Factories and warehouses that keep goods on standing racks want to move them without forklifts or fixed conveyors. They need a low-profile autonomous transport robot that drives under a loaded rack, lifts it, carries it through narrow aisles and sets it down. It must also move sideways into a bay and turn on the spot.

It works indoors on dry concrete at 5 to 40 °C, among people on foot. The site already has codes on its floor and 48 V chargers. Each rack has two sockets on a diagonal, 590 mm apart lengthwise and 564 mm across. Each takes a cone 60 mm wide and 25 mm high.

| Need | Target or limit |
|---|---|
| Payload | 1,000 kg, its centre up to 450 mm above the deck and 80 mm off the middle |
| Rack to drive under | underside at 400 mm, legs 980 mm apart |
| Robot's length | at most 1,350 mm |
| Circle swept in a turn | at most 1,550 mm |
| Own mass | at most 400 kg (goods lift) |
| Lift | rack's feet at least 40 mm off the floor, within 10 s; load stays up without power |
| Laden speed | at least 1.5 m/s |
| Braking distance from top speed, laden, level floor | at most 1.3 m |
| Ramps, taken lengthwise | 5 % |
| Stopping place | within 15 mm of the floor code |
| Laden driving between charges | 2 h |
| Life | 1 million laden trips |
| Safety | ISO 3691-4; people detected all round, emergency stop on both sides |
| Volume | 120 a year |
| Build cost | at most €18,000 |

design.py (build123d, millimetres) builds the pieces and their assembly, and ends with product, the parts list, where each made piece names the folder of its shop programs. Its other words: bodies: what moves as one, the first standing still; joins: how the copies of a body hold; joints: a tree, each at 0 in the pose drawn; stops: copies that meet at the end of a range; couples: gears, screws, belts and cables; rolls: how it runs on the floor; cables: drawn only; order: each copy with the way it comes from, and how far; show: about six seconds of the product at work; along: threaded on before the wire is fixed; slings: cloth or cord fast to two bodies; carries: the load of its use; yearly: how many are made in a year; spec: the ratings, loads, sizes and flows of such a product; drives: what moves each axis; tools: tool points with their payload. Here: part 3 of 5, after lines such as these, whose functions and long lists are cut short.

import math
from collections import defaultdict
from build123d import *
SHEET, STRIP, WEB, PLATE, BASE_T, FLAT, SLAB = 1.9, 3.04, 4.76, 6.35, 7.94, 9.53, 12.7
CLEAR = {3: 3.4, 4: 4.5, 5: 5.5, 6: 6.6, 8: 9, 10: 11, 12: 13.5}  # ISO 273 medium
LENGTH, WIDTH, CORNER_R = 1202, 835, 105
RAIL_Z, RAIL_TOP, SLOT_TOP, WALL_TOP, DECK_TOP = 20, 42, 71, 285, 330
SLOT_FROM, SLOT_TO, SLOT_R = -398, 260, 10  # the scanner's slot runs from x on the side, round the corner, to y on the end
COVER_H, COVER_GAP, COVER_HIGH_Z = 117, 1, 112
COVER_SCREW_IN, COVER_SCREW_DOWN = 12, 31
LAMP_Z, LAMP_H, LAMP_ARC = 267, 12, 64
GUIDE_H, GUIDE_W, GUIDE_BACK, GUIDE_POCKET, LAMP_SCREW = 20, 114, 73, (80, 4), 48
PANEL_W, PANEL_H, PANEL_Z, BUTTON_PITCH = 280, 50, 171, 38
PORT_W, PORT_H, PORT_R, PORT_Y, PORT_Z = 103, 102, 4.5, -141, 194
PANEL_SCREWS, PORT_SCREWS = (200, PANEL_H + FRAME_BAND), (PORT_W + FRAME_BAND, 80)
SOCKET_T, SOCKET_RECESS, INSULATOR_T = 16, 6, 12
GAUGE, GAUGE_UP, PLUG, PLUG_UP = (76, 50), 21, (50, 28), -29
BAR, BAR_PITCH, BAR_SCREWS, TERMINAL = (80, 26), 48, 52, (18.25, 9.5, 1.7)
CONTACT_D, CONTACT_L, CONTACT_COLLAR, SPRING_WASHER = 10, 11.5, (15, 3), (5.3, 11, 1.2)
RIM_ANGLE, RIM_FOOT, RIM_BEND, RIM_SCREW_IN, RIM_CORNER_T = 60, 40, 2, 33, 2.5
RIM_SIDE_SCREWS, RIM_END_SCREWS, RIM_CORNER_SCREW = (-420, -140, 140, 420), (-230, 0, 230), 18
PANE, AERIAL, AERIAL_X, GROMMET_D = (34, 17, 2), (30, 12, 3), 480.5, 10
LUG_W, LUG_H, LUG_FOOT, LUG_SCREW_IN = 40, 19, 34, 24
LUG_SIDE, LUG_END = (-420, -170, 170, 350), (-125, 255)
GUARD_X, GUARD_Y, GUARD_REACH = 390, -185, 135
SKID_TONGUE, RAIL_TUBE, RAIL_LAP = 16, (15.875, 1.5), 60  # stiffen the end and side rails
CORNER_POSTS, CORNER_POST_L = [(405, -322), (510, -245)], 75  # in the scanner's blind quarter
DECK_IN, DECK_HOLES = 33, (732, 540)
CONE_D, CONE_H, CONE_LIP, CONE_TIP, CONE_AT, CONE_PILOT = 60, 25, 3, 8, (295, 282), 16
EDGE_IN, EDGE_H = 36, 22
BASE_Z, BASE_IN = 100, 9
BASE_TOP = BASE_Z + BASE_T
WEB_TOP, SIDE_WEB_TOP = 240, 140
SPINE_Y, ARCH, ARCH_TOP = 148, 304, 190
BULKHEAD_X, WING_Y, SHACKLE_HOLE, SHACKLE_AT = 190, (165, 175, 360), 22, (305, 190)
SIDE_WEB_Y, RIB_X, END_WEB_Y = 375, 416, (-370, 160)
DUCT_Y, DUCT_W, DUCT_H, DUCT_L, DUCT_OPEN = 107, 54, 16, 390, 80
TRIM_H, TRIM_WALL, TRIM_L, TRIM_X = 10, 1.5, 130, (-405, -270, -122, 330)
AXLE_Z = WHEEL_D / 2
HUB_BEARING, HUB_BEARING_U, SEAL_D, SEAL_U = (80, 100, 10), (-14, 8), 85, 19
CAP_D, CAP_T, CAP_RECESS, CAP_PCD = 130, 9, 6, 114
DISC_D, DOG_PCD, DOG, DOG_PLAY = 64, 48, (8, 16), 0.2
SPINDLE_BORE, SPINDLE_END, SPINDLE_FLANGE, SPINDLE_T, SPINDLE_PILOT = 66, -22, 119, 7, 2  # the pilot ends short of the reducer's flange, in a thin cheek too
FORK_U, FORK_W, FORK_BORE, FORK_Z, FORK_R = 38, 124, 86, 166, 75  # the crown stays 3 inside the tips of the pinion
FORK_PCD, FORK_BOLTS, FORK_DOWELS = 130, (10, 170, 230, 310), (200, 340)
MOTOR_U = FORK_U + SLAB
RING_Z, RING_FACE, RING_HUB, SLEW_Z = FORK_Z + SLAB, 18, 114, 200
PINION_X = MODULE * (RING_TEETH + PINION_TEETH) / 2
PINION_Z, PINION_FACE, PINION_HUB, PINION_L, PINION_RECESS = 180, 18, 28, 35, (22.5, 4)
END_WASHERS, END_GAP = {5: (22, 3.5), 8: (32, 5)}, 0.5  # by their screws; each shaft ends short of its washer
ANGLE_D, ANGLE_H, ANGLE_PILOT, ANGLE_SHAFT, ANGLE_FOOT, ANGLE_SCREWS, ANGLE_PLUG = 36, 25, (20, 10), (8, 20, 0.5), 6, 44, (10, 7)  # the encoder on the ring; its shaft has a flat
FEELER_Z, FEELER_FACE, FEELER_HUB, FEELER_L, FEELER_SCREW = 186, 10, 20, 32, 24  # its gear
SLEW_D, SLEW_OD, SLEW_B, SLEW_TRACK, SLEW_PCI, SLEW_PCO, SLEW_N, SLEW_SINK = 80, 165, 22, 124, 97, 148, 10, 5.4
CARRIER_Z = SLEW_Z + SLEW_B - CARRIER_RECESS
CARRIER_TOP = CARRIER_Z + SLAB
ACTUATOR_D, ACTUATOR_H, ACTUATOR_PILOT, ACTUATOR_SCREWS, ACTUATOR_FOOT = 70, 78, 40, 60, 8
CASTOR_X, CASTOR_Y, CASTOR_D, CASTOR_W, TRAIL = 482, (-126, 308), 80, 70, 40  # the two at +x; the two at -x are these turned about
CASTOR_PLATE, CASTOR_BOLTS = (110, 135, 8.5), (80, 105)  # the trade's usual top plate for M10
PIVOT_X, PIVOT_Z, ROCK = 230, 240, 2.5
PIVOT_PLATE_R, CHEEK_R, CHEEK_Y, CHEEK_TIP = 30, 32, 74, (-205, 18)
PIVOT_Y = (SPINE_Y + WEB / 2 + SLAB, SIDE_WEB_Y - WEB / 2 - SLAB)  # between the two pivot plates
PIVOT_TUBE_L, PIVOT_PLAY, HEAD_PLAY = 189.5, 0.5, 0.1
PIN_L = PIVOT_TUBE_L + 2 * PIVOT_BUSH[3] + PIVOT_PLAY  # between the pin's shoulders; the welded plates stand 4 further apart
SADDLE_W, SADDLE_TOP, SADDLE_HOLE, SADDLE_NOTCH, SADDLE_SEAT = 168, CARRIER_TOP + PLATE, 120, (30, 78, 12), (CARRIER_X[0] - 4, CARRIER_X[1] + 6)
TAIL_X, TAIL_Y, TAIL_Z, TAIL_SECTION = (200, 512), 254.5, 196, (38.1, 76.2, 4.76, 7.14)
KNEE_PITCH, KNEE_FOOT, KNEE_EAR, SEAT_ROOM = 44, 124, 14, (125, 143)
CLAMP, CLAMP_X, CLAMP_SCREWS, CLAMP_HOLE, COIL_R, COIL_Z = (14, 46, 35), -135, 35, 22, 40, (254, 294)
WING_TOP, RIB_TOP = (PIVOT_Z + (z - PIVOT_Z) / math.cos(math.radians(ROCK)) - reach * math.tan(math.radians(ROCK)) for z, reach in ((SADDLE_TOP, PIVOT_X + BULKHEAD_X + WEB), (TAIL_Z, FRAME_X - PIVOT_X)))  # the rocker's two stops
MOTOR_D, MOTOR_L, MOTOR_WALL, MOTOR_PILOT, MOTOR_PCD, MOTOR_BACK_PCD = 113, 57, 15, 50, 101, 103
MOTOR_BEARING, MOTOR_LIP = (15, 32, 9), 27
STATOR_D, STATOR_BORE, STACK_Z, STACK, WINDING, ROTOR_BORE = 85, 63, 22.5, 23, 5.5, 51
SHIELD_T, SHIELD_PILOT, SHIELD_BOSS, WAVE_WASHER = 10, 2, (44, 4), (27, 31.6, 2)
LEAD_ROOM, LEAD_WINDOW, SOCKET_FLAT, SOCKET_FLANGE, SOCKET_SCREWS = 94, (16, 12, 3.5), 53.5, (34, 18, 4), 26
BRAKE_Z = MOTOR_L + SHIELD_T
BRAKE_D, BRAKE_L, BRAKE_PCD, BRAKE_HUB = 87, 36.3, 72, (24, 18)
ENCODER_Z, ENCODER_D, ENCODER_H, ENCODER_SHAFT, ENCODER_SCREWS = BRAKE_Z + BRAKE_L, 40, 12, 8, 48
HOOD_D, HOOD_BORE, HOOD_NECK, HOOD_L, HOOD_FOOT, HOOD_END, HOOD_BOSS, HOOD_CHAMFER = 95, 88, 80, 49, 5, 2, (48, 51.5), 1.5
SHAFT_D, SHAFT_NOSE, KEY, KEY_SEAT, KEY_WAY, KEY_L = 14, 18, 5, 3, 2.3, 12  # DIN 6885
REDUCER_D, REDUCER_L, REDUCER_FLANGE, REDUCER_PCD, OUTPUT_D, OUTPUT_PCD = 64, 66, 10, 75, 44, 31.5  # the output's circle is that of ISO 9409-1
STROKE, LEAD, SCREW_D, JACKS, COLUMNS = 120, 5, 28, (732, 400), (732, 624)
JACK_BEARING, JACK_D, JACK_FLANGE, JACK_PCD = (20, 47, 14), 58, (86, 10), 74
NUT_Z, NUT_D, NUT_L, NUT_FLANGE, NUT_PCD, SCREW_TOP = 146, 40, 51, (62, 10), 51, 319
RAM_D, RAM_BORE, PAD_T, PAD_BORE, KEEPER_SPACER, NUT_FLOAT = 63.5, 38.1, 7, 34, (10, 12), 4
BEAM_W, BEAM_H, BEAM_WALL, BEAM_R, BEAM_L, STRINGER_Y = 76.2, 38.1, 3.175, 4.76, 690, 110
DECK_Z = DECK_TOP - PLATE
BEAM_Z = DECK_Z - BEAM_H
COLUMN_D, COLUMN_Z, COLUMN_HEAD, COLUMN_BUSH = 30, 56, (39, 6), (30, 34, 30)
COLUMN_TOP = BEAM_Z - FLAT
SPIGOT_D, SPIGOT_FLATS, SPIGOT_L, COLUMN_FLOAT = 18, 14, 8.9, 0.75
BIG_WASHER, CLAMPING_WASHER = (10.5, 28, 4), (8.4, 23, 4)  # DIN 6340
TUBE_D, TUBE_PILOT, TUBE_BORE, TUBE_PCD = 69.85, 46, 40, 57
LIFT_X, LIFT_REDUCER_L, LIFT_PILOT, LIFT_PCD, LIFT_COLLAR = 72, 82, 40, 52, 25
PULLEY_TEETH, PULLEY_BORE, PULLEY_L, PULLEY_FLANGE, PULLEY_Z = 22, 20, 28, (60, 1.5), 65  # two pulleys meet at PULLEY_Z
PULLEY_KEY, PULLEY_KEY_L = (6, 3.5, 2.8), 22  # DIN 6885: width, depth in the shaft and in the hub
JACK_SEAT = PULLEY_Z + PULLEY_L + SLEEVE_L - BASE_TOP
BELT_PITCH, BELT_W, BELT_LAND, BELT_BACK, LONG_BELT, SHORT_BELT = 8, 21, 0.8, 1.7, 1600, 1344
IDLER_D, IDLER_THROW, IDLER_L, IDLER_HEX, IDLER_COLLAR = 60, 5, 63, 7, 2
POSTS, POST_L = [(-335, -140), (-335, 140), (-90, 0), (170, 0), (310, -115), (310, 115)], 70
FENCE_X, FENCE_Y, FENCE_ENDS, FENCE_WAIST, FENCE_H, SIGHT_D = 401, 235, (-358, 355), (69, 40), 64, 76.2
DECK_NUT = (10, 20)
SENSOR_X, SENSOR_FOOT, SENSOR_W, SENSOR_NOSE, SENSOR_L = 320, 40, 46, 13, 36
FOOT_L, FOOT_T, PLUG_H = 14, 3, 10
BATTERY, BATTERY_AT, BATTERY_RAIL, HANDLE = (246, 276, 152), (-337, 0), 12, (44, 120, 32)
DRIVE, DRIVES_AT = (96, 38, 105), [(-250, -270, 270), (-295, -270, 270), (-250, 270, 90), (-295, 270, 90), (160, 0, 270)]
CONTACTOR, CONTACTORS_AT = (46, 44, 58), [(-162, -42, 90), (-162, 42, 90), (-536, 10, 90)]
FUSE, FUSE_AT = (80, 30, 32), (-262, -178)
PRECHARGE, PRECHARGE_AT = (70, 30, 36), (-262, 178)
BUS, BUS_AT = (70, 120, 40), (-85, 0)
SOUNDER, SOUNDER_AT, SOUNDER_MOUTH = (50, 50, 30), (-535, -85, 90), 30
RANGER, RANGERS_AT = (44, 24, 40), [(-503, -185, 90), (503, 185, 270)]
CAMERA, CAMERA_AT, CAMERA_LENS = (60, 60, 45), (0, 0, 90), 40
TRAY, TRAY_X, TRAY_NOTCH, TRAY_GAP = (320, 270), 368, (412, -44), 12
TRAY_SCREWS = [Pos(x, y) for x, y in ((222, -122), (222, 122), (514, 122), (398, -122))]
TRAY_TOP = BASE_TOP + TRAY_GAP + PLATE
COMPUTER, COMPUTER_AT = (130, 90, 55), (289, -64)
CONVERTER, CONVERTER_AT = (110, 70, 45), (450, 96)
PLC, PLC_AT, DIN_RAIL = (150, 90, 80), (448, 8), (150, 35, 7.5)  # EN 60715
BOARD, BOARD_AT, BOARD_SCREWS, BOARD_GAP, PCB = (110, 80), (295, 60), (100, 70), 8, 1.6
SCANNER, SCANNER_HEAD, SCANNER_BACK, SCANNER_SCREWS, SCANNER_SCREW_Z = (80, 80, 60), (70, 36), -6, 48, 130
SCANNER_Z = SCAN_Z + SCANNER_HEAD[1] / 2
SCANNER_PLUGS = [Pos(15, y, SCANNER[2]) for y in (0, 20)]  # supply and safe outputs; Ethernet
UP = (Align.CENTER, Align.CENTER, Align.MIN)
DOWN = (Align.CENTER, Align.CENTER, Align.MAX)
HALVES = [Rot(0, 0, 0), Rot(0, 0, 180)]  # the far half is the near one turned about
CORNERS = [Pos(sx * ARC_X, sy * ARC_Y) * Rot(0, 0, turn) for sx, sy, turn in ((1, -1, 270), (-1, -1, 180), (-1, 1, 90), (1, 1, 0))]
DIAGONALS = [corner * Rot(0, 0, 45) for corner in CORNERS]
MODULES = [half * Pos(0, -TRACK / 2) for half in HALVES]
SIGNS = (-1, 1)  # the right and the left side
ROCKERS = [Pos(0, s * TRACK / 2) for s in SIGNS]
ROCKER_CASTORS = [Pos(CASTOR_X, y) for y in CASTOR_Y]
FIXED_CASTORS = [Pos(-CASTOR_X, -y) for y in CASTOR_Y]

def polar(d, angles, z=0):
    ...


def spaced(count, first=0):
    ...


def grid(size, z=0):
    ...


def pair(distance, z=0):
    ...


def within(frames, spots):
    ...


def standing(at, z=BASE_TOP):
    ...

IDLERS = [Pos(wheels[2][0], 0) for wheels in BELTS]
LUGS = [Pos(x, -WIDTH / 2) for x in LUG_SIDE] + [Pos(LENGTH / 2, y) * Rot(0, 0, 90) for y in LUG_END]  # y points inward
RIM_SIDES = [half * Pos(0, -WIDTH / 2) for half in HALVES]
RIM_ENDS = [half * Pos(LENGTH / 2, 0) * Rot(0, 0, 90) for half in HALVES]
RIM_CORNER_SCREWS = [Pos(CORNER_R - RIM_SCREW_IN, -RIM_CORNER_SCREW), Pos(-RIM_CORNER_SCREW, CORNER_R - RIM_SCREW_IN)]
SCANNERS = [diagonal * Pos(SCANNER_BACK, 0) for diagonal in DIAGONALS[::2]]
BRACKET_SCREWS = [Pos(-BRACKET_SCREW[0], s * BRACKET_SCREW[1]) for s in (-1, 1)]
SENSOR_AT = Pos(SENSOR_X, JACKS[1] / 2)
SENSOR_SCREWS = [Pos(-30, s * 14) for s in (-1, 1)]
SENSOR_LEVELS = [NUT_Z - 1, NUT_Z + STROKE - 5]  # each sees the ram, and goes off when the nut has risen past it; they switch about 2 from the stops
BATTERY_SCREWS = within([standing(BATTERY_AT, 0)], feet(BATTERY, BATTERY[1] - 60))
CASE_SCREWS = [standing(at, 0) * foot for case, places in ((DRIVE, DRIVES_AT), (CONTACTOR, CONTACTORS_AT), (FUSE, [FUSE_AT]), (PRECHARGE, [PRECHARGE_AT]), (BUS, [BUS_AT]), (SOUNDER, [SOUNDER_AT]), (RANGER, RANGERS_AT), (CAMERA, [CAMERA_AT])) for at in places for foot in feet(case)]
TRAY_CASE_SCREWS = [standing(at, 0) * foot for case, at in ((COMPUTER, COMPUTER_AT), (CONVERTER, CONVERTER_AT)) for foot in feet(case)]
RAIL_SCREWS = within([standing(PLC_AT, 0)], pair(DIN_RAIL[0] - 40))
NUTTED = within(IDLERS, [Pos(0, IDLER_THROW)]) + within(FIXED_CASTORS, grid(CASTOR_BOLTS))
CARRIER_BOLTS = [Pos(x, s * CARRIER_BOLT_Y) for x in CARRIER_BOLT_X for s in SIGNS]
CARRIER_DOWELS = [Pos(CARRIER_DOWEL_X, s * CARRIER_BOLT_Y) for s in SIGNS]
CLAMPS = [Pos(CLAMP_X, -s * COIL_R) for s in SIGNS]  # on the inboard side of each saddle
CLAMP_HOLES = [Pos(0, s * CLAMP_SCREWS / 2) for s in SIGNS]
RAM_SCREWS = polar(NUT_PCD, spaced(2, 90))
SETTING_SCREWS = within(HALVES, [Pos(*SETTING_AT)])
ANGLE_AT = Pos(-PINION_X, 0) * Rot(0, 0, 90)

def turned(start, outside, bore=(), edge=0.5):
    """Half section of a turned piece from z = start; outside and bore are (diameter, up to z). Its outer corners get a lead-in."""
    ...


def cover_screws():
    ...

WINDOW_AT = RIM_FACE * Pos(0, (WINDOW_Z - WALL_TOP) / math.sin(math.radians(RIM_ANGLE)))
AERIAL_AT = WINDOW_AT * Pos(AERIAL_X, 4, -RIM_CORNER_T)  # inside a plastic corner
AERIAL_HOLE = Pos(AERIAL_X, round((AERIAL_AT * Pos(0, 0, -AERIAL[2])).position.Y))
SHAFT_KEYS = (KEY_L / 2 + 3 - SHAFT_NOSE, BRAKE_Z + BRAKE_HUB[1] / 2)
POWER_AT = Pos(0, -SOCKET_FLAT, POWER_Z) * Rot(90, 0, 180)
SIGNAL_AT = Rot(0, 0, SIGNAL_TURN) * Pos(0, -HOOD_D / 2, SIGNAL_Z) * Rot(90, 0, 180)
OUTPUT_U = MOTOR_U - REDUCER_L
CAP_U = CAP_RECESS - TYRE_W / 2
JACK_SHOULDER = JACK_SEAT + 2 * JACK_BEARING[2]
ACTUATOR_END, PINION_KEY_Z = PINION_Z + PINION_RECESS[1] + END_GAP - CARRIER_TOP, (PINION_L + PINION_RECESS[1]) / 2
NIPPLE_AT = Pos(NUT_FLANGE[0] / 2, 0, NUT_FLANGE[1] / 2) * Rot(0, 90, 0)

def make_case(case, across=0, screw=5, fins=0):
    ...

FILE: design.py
def make_plc():
    """Stands on the rail's lips, with its clips under them."""
    with BuildPart() as plc:
        add(make_case(PLC, screw=0))
        Box(PLC[0] - 6, DIN_RAIL[1] + 8, 4, align=DOWN)
        Box(PLC[0], DIN_RAIL[1], 1, align=DOWN, mode=Mode.SUBTRACT)
        Box(PLC[0], DIN_RAIL[1] - 1.2, 4, align=DOWN, mode=Mode.SUBTRACT)
    return plc.part


def make_scanner():
    """Hangs head down, so that it looks out through the slot."""
    with BuildPart() as scanner:
        with Locations((SCANNER[0] / 2, 0, 0)):
            Box(*SCANNER, align=UP)
            fillet(scanner.edges().filter_by(Axis.Z), 6)
            Cone(SCANNER_HEAD[0] / 2 - 5, SCANNER_HEAD[0] / 2, SCANNER_HEAD[1], align=DOWN)
        with Locations(*SCANNER_PLUGS):
            Cylinder(7, PLUG_H, align=UP)
        with Locations(*[Pos(0, s * SCANNER_SCREWS / 2, SCANNER_SCREW_Z - SCANNER_Z) * Rot(0, 90, 0) for s in (-1, 1)]):
            Hole(5 / 2, 10)
    return scanner.part


def make_limit_sensor():
    """M12 barrel; two nuts set its face, which looks along +z, 2 from the lead nut's flange."""
    with BuildPart() as sensor:
        with Locations((0, 0, SENSOR_NOSE)):
            Cylinder(6, SENSOR_L, align=DOWN)
    return sensor.part


def panel_unit(size, deep):
    """A unit that comes from behind the socket housing, with its flange under z = 0."""
    with BuildPart() as unit:
        with BuildSketch(Plane.XY.offset(-deep)):
            RectangleRounded(*size, 4)
        extrude(amount=deep + SOCKET_T - SOCKET_RECESS + 2)
        Box(size[0] + 26, 14, 3, align=DOWN)
        with Locations(*pair(size[0] + 14)):
            Hole(CLEAR[4] / 2)
    return unit.part


def make_charge_socket():
    with BuildPart() as socket:
        add(panel_unit(PLUG, 24))
        with Locations(*pair(22)):
            Box(11, 20, 24, mode=Mode.SUBTRACT)  # the two poles
        with GridLocations(0, 8, 1, 2):
            Cylinder(1.5, 24, mode=Mode.SUBTRACT)  # the pilot contacts, which the charger's plug bridges
    return socket.part


BLOCK, PORT_DEEP = (28, 36, 34), 30


def make_control_head(kind):
    """Bezel and barrel of a 22 mm control, the panel's front on z = 0."""
    with BuildPart() as head:
        revolve(turned(-PORT_DEEP if kind == "port" else -14, [(22, 0), (29.5, 11 if kind == "stop" else 8)], edge=1.2))
        with Locations((0, 11.5, 0)):
            Box(3, 2.4, 1.5, align=DOWN)
        with Locations((0, 0, 2)):
            if kind == "port":
                Box(14, 11, 18, mode=Mode.SUBTRACT)
            else:
                Cylinder(11.5, 12, align=UP, mode=Mode.SUBTRACT)
    return head.part


def make_button():
    with BuildPart() as button:
        revolve(turned(2, [(23, 9.5)], edge=0.8))
    return button.part


def make_selector_knob():
    with BuildPart() as knob:
        revolve(turned(2, [(23, 9)]))
        with BuildSketch(Plane.XY.offset(8.5)):
            RectangleRounded(8, 27, 3.5, rotation=35)
        extrude(amount=12, taper=3)
    return knob.part


def make_stop_mushroom():
    with BuildPart() as mushroom:
        with Locations((0, 0, 16)):
            Cylinder(19, 15, align=UP)
        fillet(mushroom.edges().group_by(Axis.Z)[-1], 8)
        revolve(turned(2, [(23, 17)]))
        with Locations((0, 0, 31)):
            Hole(4, 0.8)  # state window
    return mushroom.part


def make_contact_block():
    with BuildPart() as block:
        with Locations((0, 0, -11)):
            Box(*BLOCK, align=DOWN)
            Hole(11, 3)
        with Locations(*grid((14, 24), -11 - BLOCK[2])):
            Hole(3, 3)  # terminal screws
    return block.part


def make_grommet(bore, hole, plate):
    """Pushed in from below; the plate's top is z = 0."""
    with BuildPart() as grommet:
        revolve(turned(-plate - 1.2, [(hole + 3, -plate), (hole + 0.4, 2)], [(bore, 2)], edge=0.4))
    return grommet.part


def make_cable_clamp():
    with BuildPart() as clamp:
        Box(*CLAMP, align=UP)
        with Locations(Pos(0, 0, COIL_Z[0] + 3 - SADDLE_TOP) * Rot(0, 90, 0)):
            Cylinder(CLAMP_HOLE / 2, CLAMP[0], mode=Mode.SUBTRACT)
        with Locations(*CLAMP_HOLES):
            Hole(CLEAR[5] / 2)
    return clamp.part


def make_edge_trim():
    """Sits on a web's top edge, which lies along x at z = 0."""
    with BuildPart() as trim:
        with BuildSketch(Plane.YZ) as section:
            with Locations((0, TRIM_WALL)):
                Rectangle(WEB + 2 * TRIM_WALL, TRIM_H, align=(Align.CENTER, Align.MAX))
            fillet(section.vertices().group_by(Axis.Y)[-1], TRIM_WALL)
            Rectangle(WEB - 0.3, TRIM_H, align=(Align.CENTER, Align.MAX), mode=Mode.SUBTRACT)
        extrude(amount=TRIM_L / 2, both=True)
    return trim.part


def make_ring_terminal():
    reach, wide, thick = TERMINAL
    with BuildPart() as terminal:
        with BuildSketch():
            Circle(wide / 2)
            Rectangle(reach - 6, 4, align=(Align.MIN, Align.CENTER))
            Circle(5.3 / 2, mode=Mode.SUBTRACT)
        extrude(amount=thick)
        with Locations(Pos(reach, 0, 2.8) * Rot(0, 90, 0)):
            Cylinder(5.5 / 2, 8, align=DOWN)
    return terminal.part


def make_aerial():
    with BuildPart() as patch:
        Box(*AERIAL, align=DOWN)
    return patch.part


# ---------------------------------------------------------------- where each copy sits, in the order in which it is fitted
PLACES, BODIES, JOINS, SIDES = defaultdict(list), defaultdict(list), [], ("right", "left")
FLIP, UPRIGHT = Rot(180, 0, 0), Rot(90, 0, 0)
FROM_ABOVE, FROM_BELOW = Vector(0, 0, 1), Vector(0, 0, -1)


def way(frame, x=0, y=0, z=0):
    return (frame * Pos(x, y, z)).position - frame.position


def facing(frame, at, out, along):
    return frame * Location(Plane(at, x_dir=along, z_dir=out))


def place(name, body, *spots):
    """Records copies of a piece on a body, and gives their names."""
    first = len(PLACES[name]) + 1
    PLACES[name] += spots
    names = [f"{name}-{first + k}" for k in range(len(spots))]
    BODIES[body] += names
    return names


def put(steps, copies, source=None, travel=60):
    steps.append({"put": copies, **({"from": list(source), "travel": travel} if source else {})})
    return copies


def put_group(steps, name, group, source, travel):
    steps += [{"group": name, "steps": group}, {"put": ["@" + name], "from": list(source), "travel": travel}]


def screws(steps, name, body, spots, travel=0):
    """Screws that go in along their own axes, which are parallel. Those in metal are set with thread-locking fluid."""
    return put(steps, place(name, body, *spots), way(spots[0], z=1), travel or int(name.rpartition("x")[2]) + 5)


def join(how, piece, *others):
    JOINS.extend([copy, other, how] for copy in piece for group in others for other in group)


def weld_nuts(steps, d, spots, plates):
    """A nut for each spot, centred by its collar and tack welded to the plate of the same place in the list, or to the only one."""
    nuts = put(steps, place(f"Weld nut M{d}", "frame", *spots), way(spots[0], z=1), 12)
    JOINS.extend([nut, plates[k % len(plates)], "weld"] for k, nut in enumerate(nuts))

def fit_chassis(order):  # all seams are MAG fillets, stitched on sheet; the beads aren't drawn
    steps = []
    base = put(steps, place("Base plate", "frame", Pos(0, 0, BASE_Z)))
    weld_nuts(steps, 10, within([Pos(0, 0, BASE_TOP)], NUTTED), base)
    spines, sides = (put(steps, place(name, "frame", *[Pos(0, s * y + WEB / 2, BASE_TOP) * UPRIGHT for s in SIGNS]), FROM_ABOVE) for name, y in (("Spine", SPINE_Y), ("Side web", SIDE_WEB_Y)))
    bulkheads = put(steps, place("Bulkhead", "frame", *within(HALVES, [Pos(BULKHEAD_X, 0, BASE_TOP)])), FROM_ABOVE, 200)
    end = put(steps, place("End web", "frame", Pos(-CASTOR_X, 0, BASE_TOP)), FROM_ABOVE, 200)
    join("weld", spines + sides + bulkheads + end, base)
    join("weld", bulkheads, spines, sides)
    join("weld", end, spines)
    for s, half, spine, side in zip(SIGNS, HALVES, spines, sides):
        ribs = put(steps, place("Rib", "frame", *[facing(half, (x - WEB / 2, WEB / 2 - SIDE_WEB_Y, BASE_TOP), (1, 0, 0), (0, 1, 0)) for x in (-RIB_X, RIB_X)]), FROM_ABOVE, 160)
        join("weld", ribs, base, [spine], [side])
        for name, y, web in (("Inner pivot plate", PIVOT_Y[0] - SLAB / 2, spine), ("Outer pivot plate", PIVOT_Y[1] + SLAB / 2, side)):
            join("weld", put(steps, place(name, "frame", Pos(PIVOT_X, s * y + SLAB / 2, PIVOT_Z) * UPRIGHT), FROM_ABOVE, 160), base, bulkheads[:1], [web])
    join("weld", put(steps, place("Cable duct", "frame", *within(HALVES, [Pos(0, -DUCT_Y, WEB_TOP)])), FROM_ABOVE), bulkheads)
    order += [{"group": "chassis", "steps": steps}, {"put": ["@chassis"]}]
    for s, spine in zip(SIGNS, spines):  # where the looms cross the webs
        join("clamp", put(order, place("Edge trim", "frame", *[Pos(x, s * SPINE_Y, WEB_TOP) for x in TRIM_X]), FROM_ABOVE, 20), [spine])
    join("clamp", put(order, place("Edge trim", "frame", *within(ROCKERS, [Pos(-BULKHEAD_X - WEB / 2, 0, WING_TOP) * Rot(0, 0, 90)])), FROM_ABOVE, 20), bulkheads[1:])


def fit_bearing(steps, name, at, inner, outer, source, travel=60):
    rings = place(name + " inner ring", inner, at), place(name + " outer ring", outer, at)
    put(steps, rings[0] + rings[1], source, travel)
    return rings


def fit_motor(at, fixed, rotor):
    """Servo motor with brake and encoder, on the bench; at is its mounting face."""
    steps, shaft_steps, back = [], [], way(at, z=1)
    shaft = put(shaft_steps, place("Motor shaft", rotor, at))
    magnets = put(shaft_steps, place("Motor rotor", rotor, at * Pos(0, 0, STACK_Z)), back, 100)
    join("glue", magnets, shaft)
    join("press", put(shaft_steps, place("Key 5x5x12", rotor, *[at * Pos(SHAFT_D / 2 - KEY_SEAT, 0, z) for z in SHAFT_KEYS]), way(at, x=1), 10), shaft)
    housing = put(steps, place("Motor housing", fixed, at))
    stator = put(steps, place("Motor stator", fixed, at * Pos(0, 0, STACK_Z)), back)
    join("glue", stator, housing)
    front = fit_bearing(steps, "Bearing 6002", at * Pos(0, 0, MOTOR_WALL - MOTOR_BEARING[2]), rotor, fixed, back)
    keys = shaft_steps.pop()
    put_group(steps, rotor + " shaft", shaft_steps, back, 80)
    rear = fit_bearing(steps, "Bearing 6002", at * Pos(0, 0, MOTOR_L - SHIELD_BOSS[1]), rotor, fixed, back, 70)
    put(steps, place("Wave washer", fixed, at * Pos(0, 0, MOTOR_L - SHIELD_BOSS[1] + MOTOR_BEARING[2])), back, 70)
    put(steps, place("Power connector", fixed, at * POWER_AT), way(at, y=-1), 20)  # wired while the motor is open
    screws(steps, "Screw M3x10", fixed, within([at * POWER_AT], pair(SOCKET_SCREWS, SOCKET_FLANGE[2])))
    put(steps, place("Motor shield", fixed, at * Pos(0, 0, MOTOR_L)), back, 70)
    steps.append(keys)
    join("press", front[0] + rear[0], shaft)
    join("glue", front[1], housing)  # retaining compound: this bearing locates the shaft, and the rear one floats
    put(steps, place("Brake body", fixed, at * Pos(0, 0, BRAKE_Z)) + place("Brake disc", rotor, at * Pos(0, 0, BRAKE_Z)), back)
    screws(steps, "Screw M4x45", fixed, within([at], polar(BRAKE_PCD, spaced(3, 90), ENCODER_Z)))
    disc = place("Encoder disc", rotor, at * Pos(0, 0, ENCODER_Z + 1))
    put(steps, place("Encoder body", fixed, at * Pos(0, 0, ENCODER_Z)) + disc, back, 20)
    join("glue", disc, shaft)
    screws(steps, "Screw M3x8", fixed, within([at], pair(ENCODER_SCREWS, ENCODER_Z + 2)))
    put(steps, place("Motor hood", fixed, at * Pos(0, 0, BRAKE_Z)), back)
    screws(steps, "Screw M4x25", fixed, within([at], polar(MOTOR_BACK_PCD, spaced(4, 45), BRAKE_Z + HOOD_FOOT)))
    put(steps, place("Signal connector", fixed, at * SIGNAL_AT), way(at * SIGNAL_AT, z=1), 20)
    return steps


def fit_reducer(steps, at, name, fixed, rotor, output):
    put(steps, place(name + " case", fixed, at) + place(name + " input", rotor, at) + place(name + " output", output, at), way(at, z=-1), 40)
    screws(steps, "Screw M5x12", fixed, within([at], within(polar(REDUCER_PCD, spaced(4, 45), 5.2 - REDUCER_FLANGE), [FLIP])))


def fit_end_screw(steps, at, body, d, length):
    """Washer and screw in the lower end of a shaft; at is the face that the washer bears on."""
    put(steps, place(f"End washer M{d}", body, at * FLIP), FROM_BELOW, 20)
    screws(steps, f"Sunk screw M{d}x{length}", body, [at * FLIP * Pos(0, 0, END_WASHERS[d][1])])


def fit_pulleys(order, at, body, shaft, pieces):
    """Fills the upper and the lower place on a shaft's end. Keys sit tight in P9 seats, and are drawn to size"""
    for name, z in zip(pieces, (PULLEY_Z, PULLEY_Z - PULLEY_L)):
        if name == "Pulley":
            join("press", put(order, place("Key 6x6x22", body, at * Pos(PULLEY_BORE / 2 - PULLEY_KEY[1], 0, z + PULLEY_L / 2)), way(at, x=1), 10), shaft)
        put(order, place(name, body, at * Pos(0, 0, z)), FROM_BELOW, 70)
    fit_end_screw(order, at * Pos(0, 0, PULLEY_Z - PULLEY_L), body, 8, 20)


LIFT_SHAFT = Pos(LIFT_X, 0) * Rot(0, 0, 270)
LIFT_MOTOR = LIFT_SHAFT * Pos(0, 0, BASE_TOP + LIFT_REDUCER_L)


def fit_lift(order):
    put(order, place("Floor camera", "frame", standing(CAMERA_AT)), FROM_ABOVE, 220)  # the motor overhangs it
    for k, jack in enumerate(grid(JACKS), 1):
        body, at, steps, group = f"screw {k}", jack * Pos(0, 0, BASE_TOP), [], []
        screw = place("Lead screw", body, at)
        rear = jack.position.X < 0
        nut = jack * Pos(0, 0, NUT_Z) * HALVES[rear]
        put(steps, screw + place("Lead nut", "deck", nut))
        put(steps, place("Grease nipple", "deck", nut * NIPPLE_AT), way(nut, x=1), 15)  # reached with the lift raised and the bellows let down
        put(steps, place("Ram", "deck", jack * Pos(0, 0, NUT_Z + NUT_FLANGE[1])), FROM_ABOVE, 180)
        screws(steps, "Screw M6x25", "deck", within([jack], within(polar(NUT_PCD, spaced(4, 45), NUT_Z), [FLIP])))
        put(steps, place("Slinger", body, at * Pos(0, 0, JACK_SHOULDER)), FROM_BELOW, 110)
        housing = put(group, place("Jack housing", "frame", at))
        for z in (JACK_SEAT, JACK_SEAT + JACK_BEARING[2]):
            join("press", fit_bearing(group, "Bearing 7204", at * Pos(0, 0, z), body, "frame", FROM_ABOVE)[0], screw)
        join("snap", put(group, place("Circlip 47", "frame", at * Pos(0, 0, JACK_SHOULDER)), FROM_ABOVE, 20), housing)
        put_group(steps, f"jack bearing {k}", group, FROM_BELOW, 110)
        put_group(order, f"jack {k}", steps, FROM_ABOVE, 260)
        screws(order, "Screw M6x16", "frame", within([at], polar(JACK_PCD, spaced(4, 45), JACK_FLANGE[1])))
        put(order, place("Bearing sleeve", body, jack * Pos(0, 0, PULLEY_Z + PULLEY_L)), FROM_BELOW, 70)
        fit_pulleys(order, jack, body, screw, ("Pulley", "Pulley spacer") if rear else ("Pulley spacer", "Pulley"))
    steps, shaft = fit_motor(LIFT_MOTOR, "frame", "lift rotor"), LIFT_SHAFT
    fit_reducer(steps, LIFT_MOTOR, "Lift reducer", "frame", "lift rotor", "lift shaft")
    put_group(order, "lift motor", steps, FROM_ABOVE, 260)
    screws(order, "Screw M5x16", "frame", within([shaft], within(polar(LIFT_PCD, spaced(4, 45), BASE_Z), [FLIP])))
    fit_pulleys(order, shaft, "lift shaft", ["Lift reducer output-1"], ("Pulley", "Pulley"))
    for k, idler in enumerate(IDLERS, 1):
        put(order, place("Tension stud", "frame", idler * Pos(0, 0, BASE_Z)) + place("Tension roller", f"roller {k}", idler * Pos(0, 0, BASE_Z - IDLER_L + IDLER_COLLAR + 0.2)), FROM_BELOW, 80)
        screws(order, "Screw M10x80", "frame", [idler * Pos(0, IDLER_THROW, BASE_Z - IDLER_L) * FLIP])
    for name, side in (("Long belt", 1), ("Short belt", -1)):  # endless, and slipped over the pulleys before its roller is tightened
        order.append({"put": place(name, "frame", Pos(0, 0, PULLEY_Z + side * PULLEY_L / 2 - BELT_W / 2)), "in_place": "wound"})
    for k, column in enumerate(grid(COLUMNS), 1):
        steps = []
        tube = put(steps, place("Guide tube", "frame", column * Pos(0, 0, BASE_TOP)))
        for z in (COLUMN_Z + STROKE + 2, COLUMN_TOP - COLUMN_BUSH[2] - 1):
            join("press", put(steps, place("Bush 30x34x30", "frame", column * Pos(0, 0, z)), FROM_ABOVE, 120), tube)
        put_group(order, f"guide {k}", steps, FROM_ABOVE, 200)
        screws(order, "Screw M6x20", "frame", within([column], within(polar(TUBE_PCD, spaced(4, 45), BASE_Z), [FLIP])))
        top = column * Pos(0, 0, COLUMN_TOP)
        put(order, place("Column", "deck", top), FROM_BELOW, 260)
        put(order, place("Setting plate", "deck", top), FROM_ABOVE, 20)  # it keeps the column in its tube while the frame is off
        put(order, place("Clamping washer", "deck", top * Pos(0, 0, SPIGOT_L)), FROM_ABOVE, 20)
        screws(order, "Screw M8x16", "deck", [top * Pos(0, 0, SPIGOT_L + CLAMPING_WASHER[2])])
    steps, at = [], SENSOR_AT * Pos(0, 0, BASE_TOP)
    put(steps, place("Sensor bracket", "frame", at))
    spots = [SENSOR_AT * Pos(0, 0, z) * Rot(0, 90, 0) for z in SENSOR_LEVELS]
    put(steps, place("Limit sensor", "frame", *spots), Vector(1, 0, 0), 40)
    put(steps, place("Sensor nut", "frame", *spots), Vector(1, 0, 0), 20)
    put(steps, place("Sensor nut", "frame", *within(spots, [Pos(0, 0, -STRIP - 4)])), Vector(-1, 0, 0), 35)
    put_group(order, "limit sensors", steps, FROM_ABOVE, 200)
    screws(order, "Screw M5x10", "frame", within([at * Pos(0, 0, STRIP)], SENSOR_SCREWS), 220)


def axle_of(module):
    return module * Pos(0, 0, AXLE_Z) * Rot(-90, 0, 0)


def fit_rocker(order, k):
    s, body, at, castor, steps = SIGNS[k], f"{SIDES[k]} rocker", ROCKERS[k], ROCKER_CASTORS[k], []
    axis = Pos(PIVOT_X, s * (PIVOT_Y[0] + PIN_L / 2), PIVOT_Z) * Rot(90 * s, 0, 0)  # z points inboard
    inboard = way(axis, z=1)
    tail = put(steps, place("Rocker tail", body, Pos(sum(TAIL_X) / 2, s * TAIL_Y, TAIL_Z) * Rot(0, 0, -90)))
    tube = put(steps, place("Pivot tube", body, axis), inboard, 200)
    join("weld", tube, tail)
    cheeks = [put(steps, place("Rocker cheek", body, at * Pos(PIVOT_X, side * CHEEK_Y, PIVOT_Z) * UPRIGHT), Vector(0, side, 0))[0] for side in SIGNS]
    saddle = put(steps, place("Saddle", body, at * Pos(0, 0, CARRIER_TOP)), FROM_BELOW)
    join("weld", cheeks, tube, saddle)  # these seams run through, unstitched
    join("weld", saddle, tube)
    knees = put(steps, place(("Right knee", "Left knee")[k], body, *[facing(Pos(CASTOR_X, s * TAIL_Y, TAIL_Z), spot.position, (1, 0, 0), (0, 1, 0)) for spot in pair(KNEE_PITCH)]), FROM_BELOW, 100)
    join("weld", knees, tail, put(steps, place("Castor seat", body, castor * Pos(0, 0, BASE_Z)), FROM_BELOW))
    for end in (axis, axis * FLIP):  # wrapped bushes are sold oversize, and are drawn as fitted
        join("press", put(steps, place("Pivot bush", body, end * Pos(0, 0, PIVOT_TUBE_L / 2)), way(end, z=1), 30), tube)
    clamp = at * CLAMPS[k] * Pos(0, 0, SADDLE_TOP)
    put(steps, place("Cable clamp", body, clamp), FROM_ABOVE)
    screws(steps, "Screw M5x40", body, within([clamp * Pos(0, 0, CLAMP[2])], CLAMP_HOLES))
    put_group(order, body, steps, FROM_ABOVE, 220)
    shoulder = axis * Pos(0, 0, PIN_L / 2)
    put(order, place("Pivot pin", "frame", shoulder), -inboard, 240)
    put(order, place("Big washer", "frame", shoulder * Pos(0, 0, SLAB)), inboard, 20)
    screws(order, "Screw M10x20", "frame", [shoulder * Pos(0, 0, SLAB + BIG_WASHER[2])])


def fit_module(order, k):
    """Built on the bench, and bolted up under its rocker. The left fork is the right one turned about; both carriers lie the same way."""
    side, module, under = SIDES[k], MODULES[k], ROCKERS[k]
    carrier, fork, wheel, rotor, pinion, feeler = (f"{side} {part}" for part in ("rocker", "fork", "wheel", "rotor", "pinion", "encoder"))
    steps, axle = [], axle_of(module)
    outboard = way(axle, z=-1)
    plate = put(steps, place("Carrier", carrier, under * Pos(0, 0, CARRIER_Z)))
    join("press", put(steps, place("Dowel 6x20", carrier, *within([under * Pos(0, 0, CARRIER_Z)], CARRIER_DOWELS)), FROM_ABOVE, 30), plate)
    put(steps, place("Slewing bearing outer ring", carrier, module * Pos(0, 0, SLEW_Z)) + place("Slewing bearing inner ring", fork, module * Pos(0, 0, SLEW_Z)), FROM_BELOW)
    screws(steps, "Screw M5x25", carrier, within([module], within(polar(SLEW_PCO, spaced(SLEW_N, 18), SLEW_Z + SLEW_SINK), [FLIP])))
    ring = put(steps, place("Steering ring", fork, module * Pos(0, 0, RING_Z)), FROM_BELOW)
    screws(steps, "Screw M5x25", fork, within([module], within(polar(SLEW_PCI, spaced(SLEW_N), RING_Z + 6), [FLIP])))
    join("press", put(steps, place("Dowel 6x20", fork, *within([module], polar(FORK_PCD, FORK_DOWELS, RING_Z - 8))), FROM_BELOW, 20), ring)
    group, at = [], under * Pos(0, 0, SLEW_Z + SLEW_B)
    top = put(group, place("Cable plate", fork, at))
    join("press", put(group, place("Cable bush", fork, at * Pos(0, 0, PLATE)), FROM_BELOW, 20), top)
    put_group(steps, f"{side} cable plate", group, FROM_ABOVE, 40)
    screws(steps, "Screw M5x16", fork, within([at], polar(SLEW_PCI, spaced(SLEW_N // 2), PLATE)))

    group, at, mesh = [], under * Pos(PINION_X, 0, CARRIER_TOP), Rot(0, 0, 270)
    shaft = place("Steering motor output", pinion, at * mesh)
    put(group, place("Steering motor case", carrier, at) + shaft)
    seat = under * Pos(PINION_X, 0, PINION_Z) * mesh
    join("press", put(group, place("Key 5x5x25", pinion, seat * Pos(SHAFT_D / 2 - KEY_SEAT, 0, PINION_KEY_Z)), way(seat, x=1), 10), shaft)
    put_group(steps, f"{side} steering motor", group, FROM_ABOVE, 80)
    screws(steps, "Screw M5x16", carrier, within([at], grid((ACTUATOR_SCREWS, ACTUATOR_SCREWS), ACTUATOR_FOOT)))
    put(steps, place("Pinion", pinion, seat), FROM_BELOW)
    fit_end_screw(steps, seat * Pos(0, 0, PINION_RECESS[1]), pinion, 5, 16)
    at, seat = under * ANGLE_AT * Pos(0, 0, CARRIER_TOP), under * ANGLE_AT * Pos(0, 0, FEELER_Z)
    put(steps, place("Ring encoder case", carrier, at * HALVES[k]) + place("Ring encoder shaft", feeler, at), FROM_ABOVE, 50)  # its plug points inboard
    screws(steps, "Screw M4x16", carrier, within([at], pair(ANGLE_SCREWS, ANGLE_FOOT)))
    put(steps, place("Encoder gear", feeler, seat), FROM_BELOW)
    screws(steps, "Set screw M4x6", feeler, [seat * Pos(0, ANGLE_SHAFT[0] / 2 - ANGLE_SHAFT[2] + 6, FEELER_SCREW) * Rot(-90, 0, 0)], 40)

    group = []
    crown = put(group, place("Fork crown", fork, module * Pos(0, 0, FORK_Z)))
    join("weld", put(group, place("Fork cheek", fork, axle * Pos(0, 0, FORK_U)), FROM_BELOW), crown)
    join("weld", put(group, place("Tyre shield", fork, module * Pos(0, 0, FORK_Z - SHEET)), FROM_BELOW), crown)
    put_group(steps, f"{side} fork", group, FROM_BELOW, 40)
    screws(steps, "Screw M8x25", fork, within([module], within(polar(FORK_PCD, FORK_BOLTS, FORK_Z), [FLIP])))
    group = fit_motor(axle * Pos(0, 0, MOTOR_U), fork, rotor)
    fit_reducer(group, axle * Pos(0, 0, MOTOR_U), "Wheel reducer", fork, rotor, wheel)
    disc = put(group, place("Drive disc", wheel, axle * Pos(0, 0, OUTPUT_U)), outboard, 20)
    screws(group, "Sunk screw M5x16", wheel, within([axle], within(polar(OUTPUT_PCD, spaced(6, 30), OUTPUT_U - PLATE), [FLIP])))
    join("press", put(group, place("Dowel 8x16", wheel, *within([axle], polar(DOG_PCD, spaced(6), OUTPUT_U - DOG[1]))), outboard, 20), disc)
    put_group(steps, f"{side} wheel motor", group, -outboard, 140)
    spindle = put(steps, place("Spindle", fork, axle), outboard, 120)
    screws(steps, "Sunk screw M6x30", fork, within([axle], within(polar(MOTOR_PCD, spaced(6), FORK_U - SPINDLE_T), [FLIP])))
    group = []
    hub = put(group, place("Wheel hub", wheel, axle))
    join("press", put(group, place("Tyre", wheel, axle), outboard, 70), hub)
    for u, source in zip(HUB_BEARING_U, (outboard, -outboard)):
        if u > 0:
            put(group, place("Bearing spacer", fork, axle * Pos(0, 0, HUB_BEARING_U[0] + HUB_BEARING[2])), source)
        join("press", fit_bearing(group, "Bearing 6816", axle * Pos(0, 0, u), fork, wheel, source)[1], hub)  # the inner rings slide on to the spindle
    join("press", put(group, place("Shaft seal", wheel, axle * Pos(0, 0, SEAL_U)), -outboard, 20), hub)
    put_group(steps, f"{side} wheel", group, outboard, 130)
    join("snap", put(steps, place("Circlip 80", fork, axle * Pos(0, 0, HUB_BEARING_U[0] - 2.5)), outboard, 30), spindle)
    put(steps, place("Hub cap", wheel, axle), outboard, 30)
    screws(steps, "Sunk screw M5x16", wheel, within([axle], within(polar(CAP_PCD, spaced(6), CAP_U - CAP_T), [FLIP])))
    put_group(order, f"{side} module", steps, FROM_BELOW, 320)
    screws(order, "Screw M10x20", carrier, within([under * Pos(0, 0, SADDLE_TOP)], CARRIER_BOLTS))


CASTORS = [(at * Pos(0, 0, BASE_Z), body) for at, body in zip(ROCKER_CASTORS + FIXED_CASTORS, [f"{side} rocker" for side in SIDES] + ["frame"] * 2)]


def fit_castors(order):
    for k, (at, body) in enumerate(CASTORS, 1):
        put(order, place("Castor plate", body, at) + place("Castor fork", f"castor {k}", at) + place("Castor wheels", f"castor wheel {k}", at * Pos(TRAIL, 0, CASTOR_D / 2 - BASE_Z) * UPRIGHT), FROM_BELOW, 110)
        screws(order, "Screw M10x25" if body == "frame" else "Screw M10x20", body, within([at], within(grid(CASTOR_BOLTS, -CASTOR_PLATE[2]), [FLIP])))
    put(order, place("Guard post", "frame", *[Pos(*at, BASE_Z) * FLIP for at in POSTS]), FROM_BELOW, 90)
    steps, floor = [], Pos(0, 0, BASE_Z - POST_L)
    guard = put(steps, place("Belt guard", "frame", floor * Pos(0, 0, -SHEET)))
    join("weld", put(steps, place("Belt fence", "frame", floor, floor * Pos(0, 0, FENCE_H) * FLIP) + place("Sight tube", "frame", floor), FROM_ABOVE), guard)
    put_group(order, "belt guard", steps, FROM_BELOW, 110)
    screws(order, "Button screw M6x10", "frame", [Pos(*at, BASE_Z - POST_L - SHEET) * FLIP for at in POSTS])


def fit_electrics(order):
    for name, places in (("Battery", [BATTERY_AT]), ("Wheel drive", DRIVES_AT[0:4:2]), ("Steering drive", DRIVES_AT[1:4:2]), ("Lift drive", DRIVES_AT[4:]), ("Contactor", CONTACTORS_AT), ("Fuse holder", [FUSE_AT]),
                         ("Precharge relay", [PRECHARGE_AT]), ("Bus block", [BUS_AT]), ("Sounder", [SOUNDER_AT]), ("Height sensor", RANGERS_AT)):
        put(order, place(name, "frame", *map(standing, places)), FROM_ABOVE, 220)
    screws(order, "Screw M6x10", "frame", within([Pos(0, 0, BASE_TOP + FOOT_T)], BATTERY_SCREWS), 220)
    screws(order, "Screw M5x10", "frame", within([Pos(0, 0, BASE_TOP + FOOT_T)], CASE_SCREWS), 220)
    steps, top = [], Pos(0, 0, TRAY_TOP)
    put(steps, place("Control tray", "frame", Pos(TRAY_X, 0, BASE_TOP + TRAY_GAP)))
    rail = put(steps, place("Mounting rail", "frame", standing(PLC_AT, TRAY_TOP)), FROM_ABOVE)
    screws(steps, "Button screw M5x8", "frame", within([top * Pos(0, 0, 1)], RAIL_SCREWS))
    join("snap", put(steps, place("Safety PLC", "frame", standing(PLC_AT, TRAY_TOP + DIN_RAIL[2])), FROM_ABOVE), rail)
    put(steps, place("Computer", "frame", standing(COMPUTER_AT, TRAY_TOP)) + place("Converter", "frame", standing(CONVERTER_AT, TRAY_TOP)), FROM_ABOVE)
    screws(steps, "Screw M5x10", "frame", within([top * Pos(0, 0, FOOT_T)], TRAY_CASE_SCREWS))
    board = standing(BOARD_AT, TRAY_TOP)
    put(steps, place("Board post", "frame", *within([board], grid(BOARD_SCREWS))), FROM_ABOVE, 20)
    put(steps, place("Power board", "frame", board * Pos(0, 0, BOARD_GAP)), FROM_ABOVE)
    screws(steps, "Screw M3x6", "frame", within([board], grid(BOARD_SCREWS, BOARD_GAP + PCB)))
    put(order, place("Tray spacer", "frame", *within([Pos(0, 0, BASE_TOP)], TRAY_SCREWS)), FROM_ABOVE, 200)
    put_group(order, "control tray", steps, FROM_ABOVE, 220)
    screws(order, "Screw M6x25", "frame", within([top], TRAY_SCREWS))


CONTROLS = [  # name, place in the row; the front half first
    [("Selector", -3), ("Selector", -2), ("White button", -1), ("Network port", 0), ("Stop", 1), ("Yellow button", 2), ("Selector", 3)],
    [("USB port", -1), ("Stop", 0), ("USB port", 1)],
]
PANELS = [facing(half, (0, SHEET + WEB - WIDTH / 2, PANEL_Z), (0, -1, 0), (1, 0, 0)) for half in HALVES]
PORTS = [facing(half, (LENGTH / 2 - SHEET - WEB, PORT_Y, PORT_Z), (1, 0, 0), (0, 1, 0)) for half in HALVES]
LAMPS = [facing(diagonal, (GUIDE_BACK - PCB, 0, LAMP_Z), (1, 0, 0), (0, 1, 0)) for diagonal in DIAGONALS]
TERMINALS = [PORTS[1] * Pos(BAR_SCREWS / 2, s * BAR_PITCH / 2, -CONTACT_L - CONTACT_COLLAR[1]) * FLIP for s in (1, -1)]  # each on a contact bush
COVER_LEVELS = (SLOT_TOP, COVER_HIGH_Z, SLOT_TOP, COVER_HIGH_Z)


def fit_skirt(order, k):
    half, panel, port, steps = HALVES[k], PANELS[k], PORTS[k], []
    skirt = put(steps, place("Skirt", "frame", half))
    floor = half * Pos(0, 0, BASE_Z - CORNER_POST_L - WEB)
    guard = put(steps, place("Scanner guard", "frame", floor), FROM_BELOW)
    join("weld", guard, skirt)
    join("weld", put(steps, place("Skid plate", "frame", floor * Pos(LENGTH / 2 - SHEET, 0)), FROM_BELOW), skirt, guard)
    join("weld", put(steps, place("Rail tube", "frame", floor * Pos((GUARD_X + SLOT_FROM) / 2, SHEET + RAIL_TUBE[0] / 2 - WIDTH / 2) * Rot(0, 0, 90)), FROM_BELOW), skirt, guard)
    for lugs in (LUGS[:len(LUG_SIDE)], LUGS[len(LUG_SIDE):]):
        spots = within([half], within(lugs, [Pos(0, SHEET, BASE_TOP)]))
        angles = put(steps, place("Lug", "frame", *spots), way(half * lugs[0], y=1), 40)
        join("weld", angles, skirt)
        weld_nuts(steps, 6, within(spots, [Pos(0, LUG_SCREW_IN - SHEET, STRIP)]), angles)
    for corner, end in ((0, 0), (0, 1), (1, 1), (3, 0)):
        at = half * CORNERS[corner] * Pos(0, 0, COVER_LEVELS[corner]) * cover_screws()[end] * Pos(-COVER_SCREW_IN, 0, -SHEET - STRIP)
        tab = put(steps, place("Cover tab", "frame", at), way(at, z=-1), 20)
        join("weld", tab, skirt)
        weld_nuts(steps, 6, [at * Pos(COVER_SCREW_IN, 0) * FLIP], tab)
    join("weld", put(steps, place("Panel frame", "frame", panel), way(panel, z=-1), 40), skirt)
    join("weld", put(steps, place("Port frame", "frame", port), way(port, z=-1), 40), skirt)
    join("weld", put(steps, place("Ledge", "frame", half * Pos(0, 0, WALL_TOP - WEB)), FROM_ABOVE), skirt)
    for n in (2 * k, 2 * k + 1):
        group = []
        guide = put(group, place("Light guide", "frame", DIAGONALS[n] * Pos(0, 0, LAMP_Z - GUIDE_H / 2)))
        put(group, place("Lamp board", "frame", LAMPS[n]), way(LAMPS[n], z=-1), 20)
        screws(group, "Screw M3x8", "frame", within([LAMPS[n]], within(pair(2 * LAMP_SCREW), [FLIP])))
        put_group(steps, f"lamp {n + 1}", group, way(LAMPS[n], z=-1), 80)
        join("glue", guide, skirt)
    group, front, behind = [], way(panel, z=1), way(panel, z=-1)
    put(group, place(("Control plate", "Stop plate")[k], "frame", panel * Pos(0, 0, -SHEET)))
    for name, n in CONTROLS[k]:
        at = panel * Pos(n * BUTTON_PITCH, 0)
        switch = "port" not in name
        head = put(group, place(name + " bezel", "frame", at) + place(name + " face", "frame", at) if switch else place(name, "frame", at), front, 60)
        put(group, place(name + " nut", "frame", at * Pos(0, 0, -SHEET - 5)), behind, 50)
        if switch:  # one bought unit: the face moves in its bezel and the contact block latches on behind
            join("press", head[1:] + put(group, place(name + " block", "frame", at), behind, 20), head[:1])
    put_group(steps, f"controls {k + 1}", group, behind, 80)
    screws(steps, "Button screw M4x6", "frame", within([panel], within(grid(PANEL_SCREWS, -SHEET), [FLIP])))
    group, behind = [], way(port, z=-1)
    if k == 0:
        put(group, place("Socket housing", "frame", port))
        for name, size, up in (("Battery gauge", GAUGE, GAUGE_UP), ("Charge socket", PLUG, PLUG_UP)):
            at = port * Pos(0, up, -SOCKET_T)
            put(group, place(name, "frame", at), behind, 20)
            screws(group, "Button screw M4x12", "frame", within([at], within(pair(size[0] + 14, -3), [FLIP])))
    else:
        put(group, place("Charge insulator", "frame", port * Pos(0, 0, -INSULATOR_T)))
        put(group, place("Charging bar", "frame", *[port * Pos(0, s * BAR_PITCH / 2) for s in (-1, 1)]), -behind, 20)
        spots = within([port], within(grid((BAR_SCREWS, BAR_PITCH)), [FLIP]))
        put(group, place("Contact bush", "frame", *spots), behind, 20)
        screws(group, "Sunk screw M5x30", "frame", within([port], grid((BAR_SCREWS, BAR_PITCH), WEB)))
        put(group, place("Ring terminal", "frame", *TERMINALS), behind, 20)
        washers = within(TERMINALS, [Pos(0, 0, TERMINAL[2])]) + within(TERMINALS, [Pos(-BAR_SCREWS, 0)])
        put(group, place("Spring washer", "frame", *washers), behind, 20)
        put(group, place("Nut M5", "frame", *within(washers, [Pos(0, 0, SPRING_WASHER[2])])), behind, 20)
    put_group(steps, f"end port {k + 1}", group, behind, 60)
    screws(steps, ("Screw M4x20", "Screw M4x16")[k], "frame", within([port], within(grid(PORT_SCREWS, -(SOCKET_T, INSULATOR_T)[k]), [FLIP])))
    posts = within([half], [Pos(*at) * FLIP for at in CORNER_POSTS])
    put(order, place("Corner post", "frame", *within([Pos(0, 0, BASE_Z)], posts)), FROM_BELOW, 20)
    put_group(order, f"skirt {k + 1}", steps, way(half, y=-1), 760)
    screws(order, "Screw M6x16", "frame", within([half], within(LUGS, [Pos(0, LUG_SCREW_IN, BASE_Z) * FLIP])), 105)
    screws(order, "Sunk screw M6x16", "frame", within([Pos(0, 0, floor.position.Z)], posts))

def fit_scanners(order):
    for k, at in enumerate(SCANNERS, 1):
        steps = []
        put(steps, place("Scanner bracket", "frame", at * Pos(0, 0, BASE_TOP)))
        put(steps, place("Scanner", "frame", at * Pos(0, 0, SCANNER_Z)), way(at, x=1))
        screws(steps, "Screw M5x10", "frame", [at * Pos(-STRIP, s * SCANNER_SCREWS / 2, SCANNER_SCREW_Z) * Rot(0, -90, 0) for s in (-1, 1)])
        put_group(order, f"scanner {k}", steps, way(at, x=1), 180)
        screws(order, "Screw M6x10", "frame", within([at * Pos(0, 0, BASE_TOP + STRIP)], BRACKET_SCREWS))


AERIALS = [side * Pos(0, 0, WALL_TOP) * AERIAL_AT for side in RIM_SIDES]


def fit_covers(order):
    for corner, diagonal, z in zip(CORNERS, DIAGONALS, COVER_LEVELS):
        put(order, place("Corner cover", "frame", corner * Pos(0, 0, z)), way(diagonal, x=1), 80)
        for spot in cover_screws():
            screws(order, "Cover screw M6x10", "frame", [corner * Pos(0, 0, z) * spot])
    top = Pos(0, 0, WALL_TOP)
    for k, side in enumerate(RIM_SIDES, 1):
        steps = []
        rim = put(steps, place("Side rim", "frame", top * side))
        join("glue", put(steps, place("Rim window", "frame", top * side * WINDOW_AT * Pos(0, 0, -SHEET - PANE[2])), way(side, y=1), 50), rim)
        put_group(order, f"side rim {k}", steps, FROM_ABOVE, 60)
        join("press", put(order, place("Grommet", "frame", top * side * AERIAL_HOLE), FROM_BELOW, 20), [f"Ledge-{k}"])
    put(order, place("End rim", "frame", *within([top], RIM_ENDS)), FROM_ABOVE)
    corners = place("Rim corner", "frame", *within([top], CORNERS))
    for k, (corner, aerial) in enumerate(zip(corners[::2], AERIALS), 1):
        steps = []
        put(steps, [corner])
        join("glue", put(steps, place("Aerial", "frame", aerial), FROM_BELOW, 40), [corner])
        put_group(order, f"aerial corner {k}", steps, FROM_ABOVE, 60)
    put(order, corners[1::2], FROM_ABOVE)
    spots = [frame * Pos(x, RIM_SCREW_IN, SHEET) for frames, row in ((RIM_SIDES, RIM_SIDE_SCREWS), (RIM_ENDS, RIM_END_SCREWS)) for frame in frames for x in row]
    screws(order, "Button screw M4x8", "frame", within([top], spots + within([Pos(0, 0, RIM_CORNER_T)], within(CORNERS, RIM_CORNER_SCREWS))))


def fit_deck(order):
    """Four screws open the deck over fuses, drives and boards; sixteen more free the frame, and the battery lifts out.
    The frame is centred in the rim and run to the top with its setting plates loose; then their screws are tightened."""
    rams = grid(JACKS, BEAM_Z - PAD_T)
    put(order, place("Slide pad", "deck", *rams), FROM_ABOVE)
    put(order, place("Keeper spacer", "deck", *within(rams, RAM_SCREWS)), FROM_ABOVE, 20)
    steps = []
    stringers = put(steps, place("Stringer", "deck", *[Pos(0, s * STRINGER_Y, BEAM_Z) * Rot(0, 0, 90) for s in (-1, 1)]))
    beams = put(steps, place("Cross beam", "deck", *pair(JACKS[0], BEAM_Z)), FROM_ABOVE)
    join("weld", beams, stringers)
    for beam, at in zip(beams, pair(DECK_HOLES[0], DECK_Z - DECK_NUT[1])):  # welded in, and dressed flush
        join("weld", put(steps, place("Deck nut", "deck", *[at * Pos(0, s * DECK_HOLES[1] / 2) for s in (-1, 1)]), FROM_ABOVE, 30), [beam])
    put_group(order, "deck frame", steps, FROM_ABOVE, 80)
    keepers = within(rams, [Pos(0, 0, KEEPER_SPACER[1])])
    put(order, place("Keeper", "deck", *keepers), FROM_ABOVE, 50)
    screws(order, "Screw M6x30", "deck", within(within(keepers, RAM_SCREWS), [Pos(0, 0, WEB)]), 60)
    spots = within(grid(COLUMNS, BEAM_Z + BEAM_WALL), SETTING_SCREWS)
    put(order, place("Clamping washer", "deck", *spots), FROM_ABOVE, 50)
    screws(order, "Screw M8x16", "deck", within(spots, [Pos(0, 0, CLAMPING_WASHER[2])]), 60)
    bellows = put(order, place("Bellows", "frame", Pos(0, 0, WALL_TOP)), FROM_ABOVE, 80)
    join("glue", bellows, ["Ledge-1", "Ledge-2"])  # held to the ledges, and to the deck, by hook-and-loop tape
    steps, cones = [], within(HALVES, [Pos(*CONE_AT)])
    deck = put(steps, place("Deck", "deck", Pos(0, 0, DECK_Z)))
    join("weld", put(steps, place("Deck edge", "deck", *within(HALVES, [Pos(0, 0, DECK_Z - EDGE_H)])), FROM_BELOW), deck)
    put(steps, place("Cone", "deck", *within(cones, [Pos(0, 0, DECK_TOP)])), FROM_ABOVE)
    put(steps, place("Clamping washer", "deck", *within(cones, [Pos(0, 0, DECK_Z - CLAMPING_WASHER[2])])), FROM_BELOW, 20)
    screws(steps, "Screw M8x16", "deck", within(cones, [Pos(0, 0, DECK_Z - CLAMPING_WASHER[2]) * FLIP]))
    put_group(order, "deck", steps, FROM_ABOVE, 80)
    screws(order, "Deck screw M6x16", "deck", grid(DECK_HOLES, DECK_TOP))


ORDER = []
BODIES["frame"] = []
fit_chassis(ORDER)
fit_lift(ORDER)
for index in (0, 1):
    fit_rocker(ORDER, index)
fit_electrics(ORDER)
for index in (0, 1):
    fit_module(ORDER, index)
for index in (0, 1):
    fit_skirt(ORDER, index)
fit_castors(ORDER)
fit_scanners(ORDER)
fit_covers(ORDER)
fit_deck(ORDER)


# ---------------------------------------------------------------- harness
# 48 V rail: battery, 40 Ah, 100 A fuse, two contactors in series, bus block; 16 mm2. From the block a fused two-core lead goes to each drive:
#   wheel drives 30 A (80 peak), lift drive 25 A (50 peak), steering drives 8 A (24 peak). Each drive feeds its motor; at the wheels and the
#   lift the power lead also holds the thermistor's pair, and the signal lead serves brake and encoder. The steering motors have one hybrid lead.
# Precharge: a relay and 22 ohm bridge the second contactor. At each start and reset the PLC shuts the first contactor and the relay (2.2 A),
#   and the second contactor only when the drives report 90 % of the battery's voltage.
# The first selector is the main switch: it is wired to the battery, whose own contactor cuts both rails.
# Charging, 40 A: the socket goes straight to the battery's fused input; the two bars are dead until the third contactor shuts.
#   The charger's plug bridges the socket's two pilot contacts, and the PLC keeps the wheels' and the steering's torque off while it is in.
# 24 V rail, 10 A, of which 7.2 are used: 15 A fuse, converter, power board. The board has six branches, each under half of its fuse:
#   right drives, left drives (each a brake of 0.83 A and two drives' logic, 1.3 A; 3 A), lift drive (brake and logic, 1.1 A; 3 A), PLC with scanners,
#   sensors and ring encoders (1.4 A; 3 A), computer with camera and gauge (1.4 A; 3 A), and the PLC's outputs to lamps, sounder and coils (0.7 A; 2 A).
#   Each brake hangs on its drive's safe brake output. On each side a link takes 24 V and CAN on from the steering drive to the wheel drive.
# CAN: the computer commands the five drives over one bus, which ends at the two wheel drives, with a short stub to the lift drive.
#   Battery and gauge are the two ends of its second bus.
# PLC, 20 of 24 safe inputs: both stop buttons (4), both scanners (4), the contactors' mirror contacts (3), the selectors for hand mode and brake release
#   (2 x 2), start, reset, the charger's pilot and the lift's two limit sensors. Two analogue inputs read the deck's height at both ends, and stop the lift if they differ by 2.
#   The wheel drives' encoder outputs give it speed. It compares each steering drive's encoder output with the encoder on that ring, stops the robot
#   if they differ by 2 degrees, and picks the scanners' fields by speed and direction: 4.5 m ahead at top speed, 0.9 m up to 0.6 m/s.
#   It holds sideways travel to 0.3 m/s, and the sideways acceleration in curves to 0.7 m/s2.
#   9 of 12 safe outputs: three contactors, and two channels of safe torque off each for wheels, steering and lift.
#   22 of 24 signal outputs: four lamps of three colours, precharge relay, sounder, and two pairs for each scanner's fields.
#   A stop button drops the contactors and the brakes; anyone in a scanner's near field stops wheels, steering and lift.
# Computer: both scanners' range data, camera, two aerials, network and USB ports, both CAN buses, and Ethernet to the PLC.
# No lead crosses the battery, and under the lift's frame all stay 15 clear of it. The looms are tied down at the holes in the webs and ducts;
#   the ties aren't drawn
CABLES, BEND, LANE = [], 3.3, 6  # bends in diameters; leads side by side
LOW, MID, HIGH, CROSSING, UNDER_TAIL = 246, 253, 264, 278, 170  # signals on two levels, power over them; the last two lie outside the lift's frame
FREE_LANES = {s: (list(range(5)), list(range(5, 11)), list(range(15, 10, -1))) for s in SIGNS}  # for leads from behind the rear rams, from the drives' bay, and from the middle
BUSH_TOP = SLEW_Z + SLEW_B + PLATE + 3
RED, DARK_WIRE, ORANGE, GREEN, YELLOW, PALE = "red rubber", "black rubber", "orange rubber", "green rubber", "yellow rubber", "grey rubber"


def rounded(d, *corners):
    """Points and headings of a cable through these corners."""
    corners = [Vector(corner) for corner in corners]
    ways = [(b - a).normalized() for a, b in zip(corners, corners[1:])]
    points = [(corners[0], ways[0])]
    for corner, before, after in zip(corners[1:], ways, ways[1:]):
        reach = BEND * d * math.tan(math.radians(before.get_angle(after)) / 2)
        points += [(corner - before * reach, before), (corner + after * reach, after)]
    return points + [(corners[-1], ways[-1])]


def lay(d, finish, *stretches):
    """A cable of stretches, each with the body that it rides on."""
    CABLES.append({"d": d, "finish": finish, "through": [[body, list(at), list(heading)] for body, points in stretches for at, heading in points]})


def cable(d, finish, *corners):
    lay(d, finish, ("frame", rounded(d, *corners)))


def at_height(z, *spots):
    return [Vector(x, y, z) for x, y, *_ in map(tuple, spots)]


def over(z, start, *via):
    """Up from a socket, along at the height z, and down to the last."""
    return [start, *at_height(z, start, *via), via[-1]]
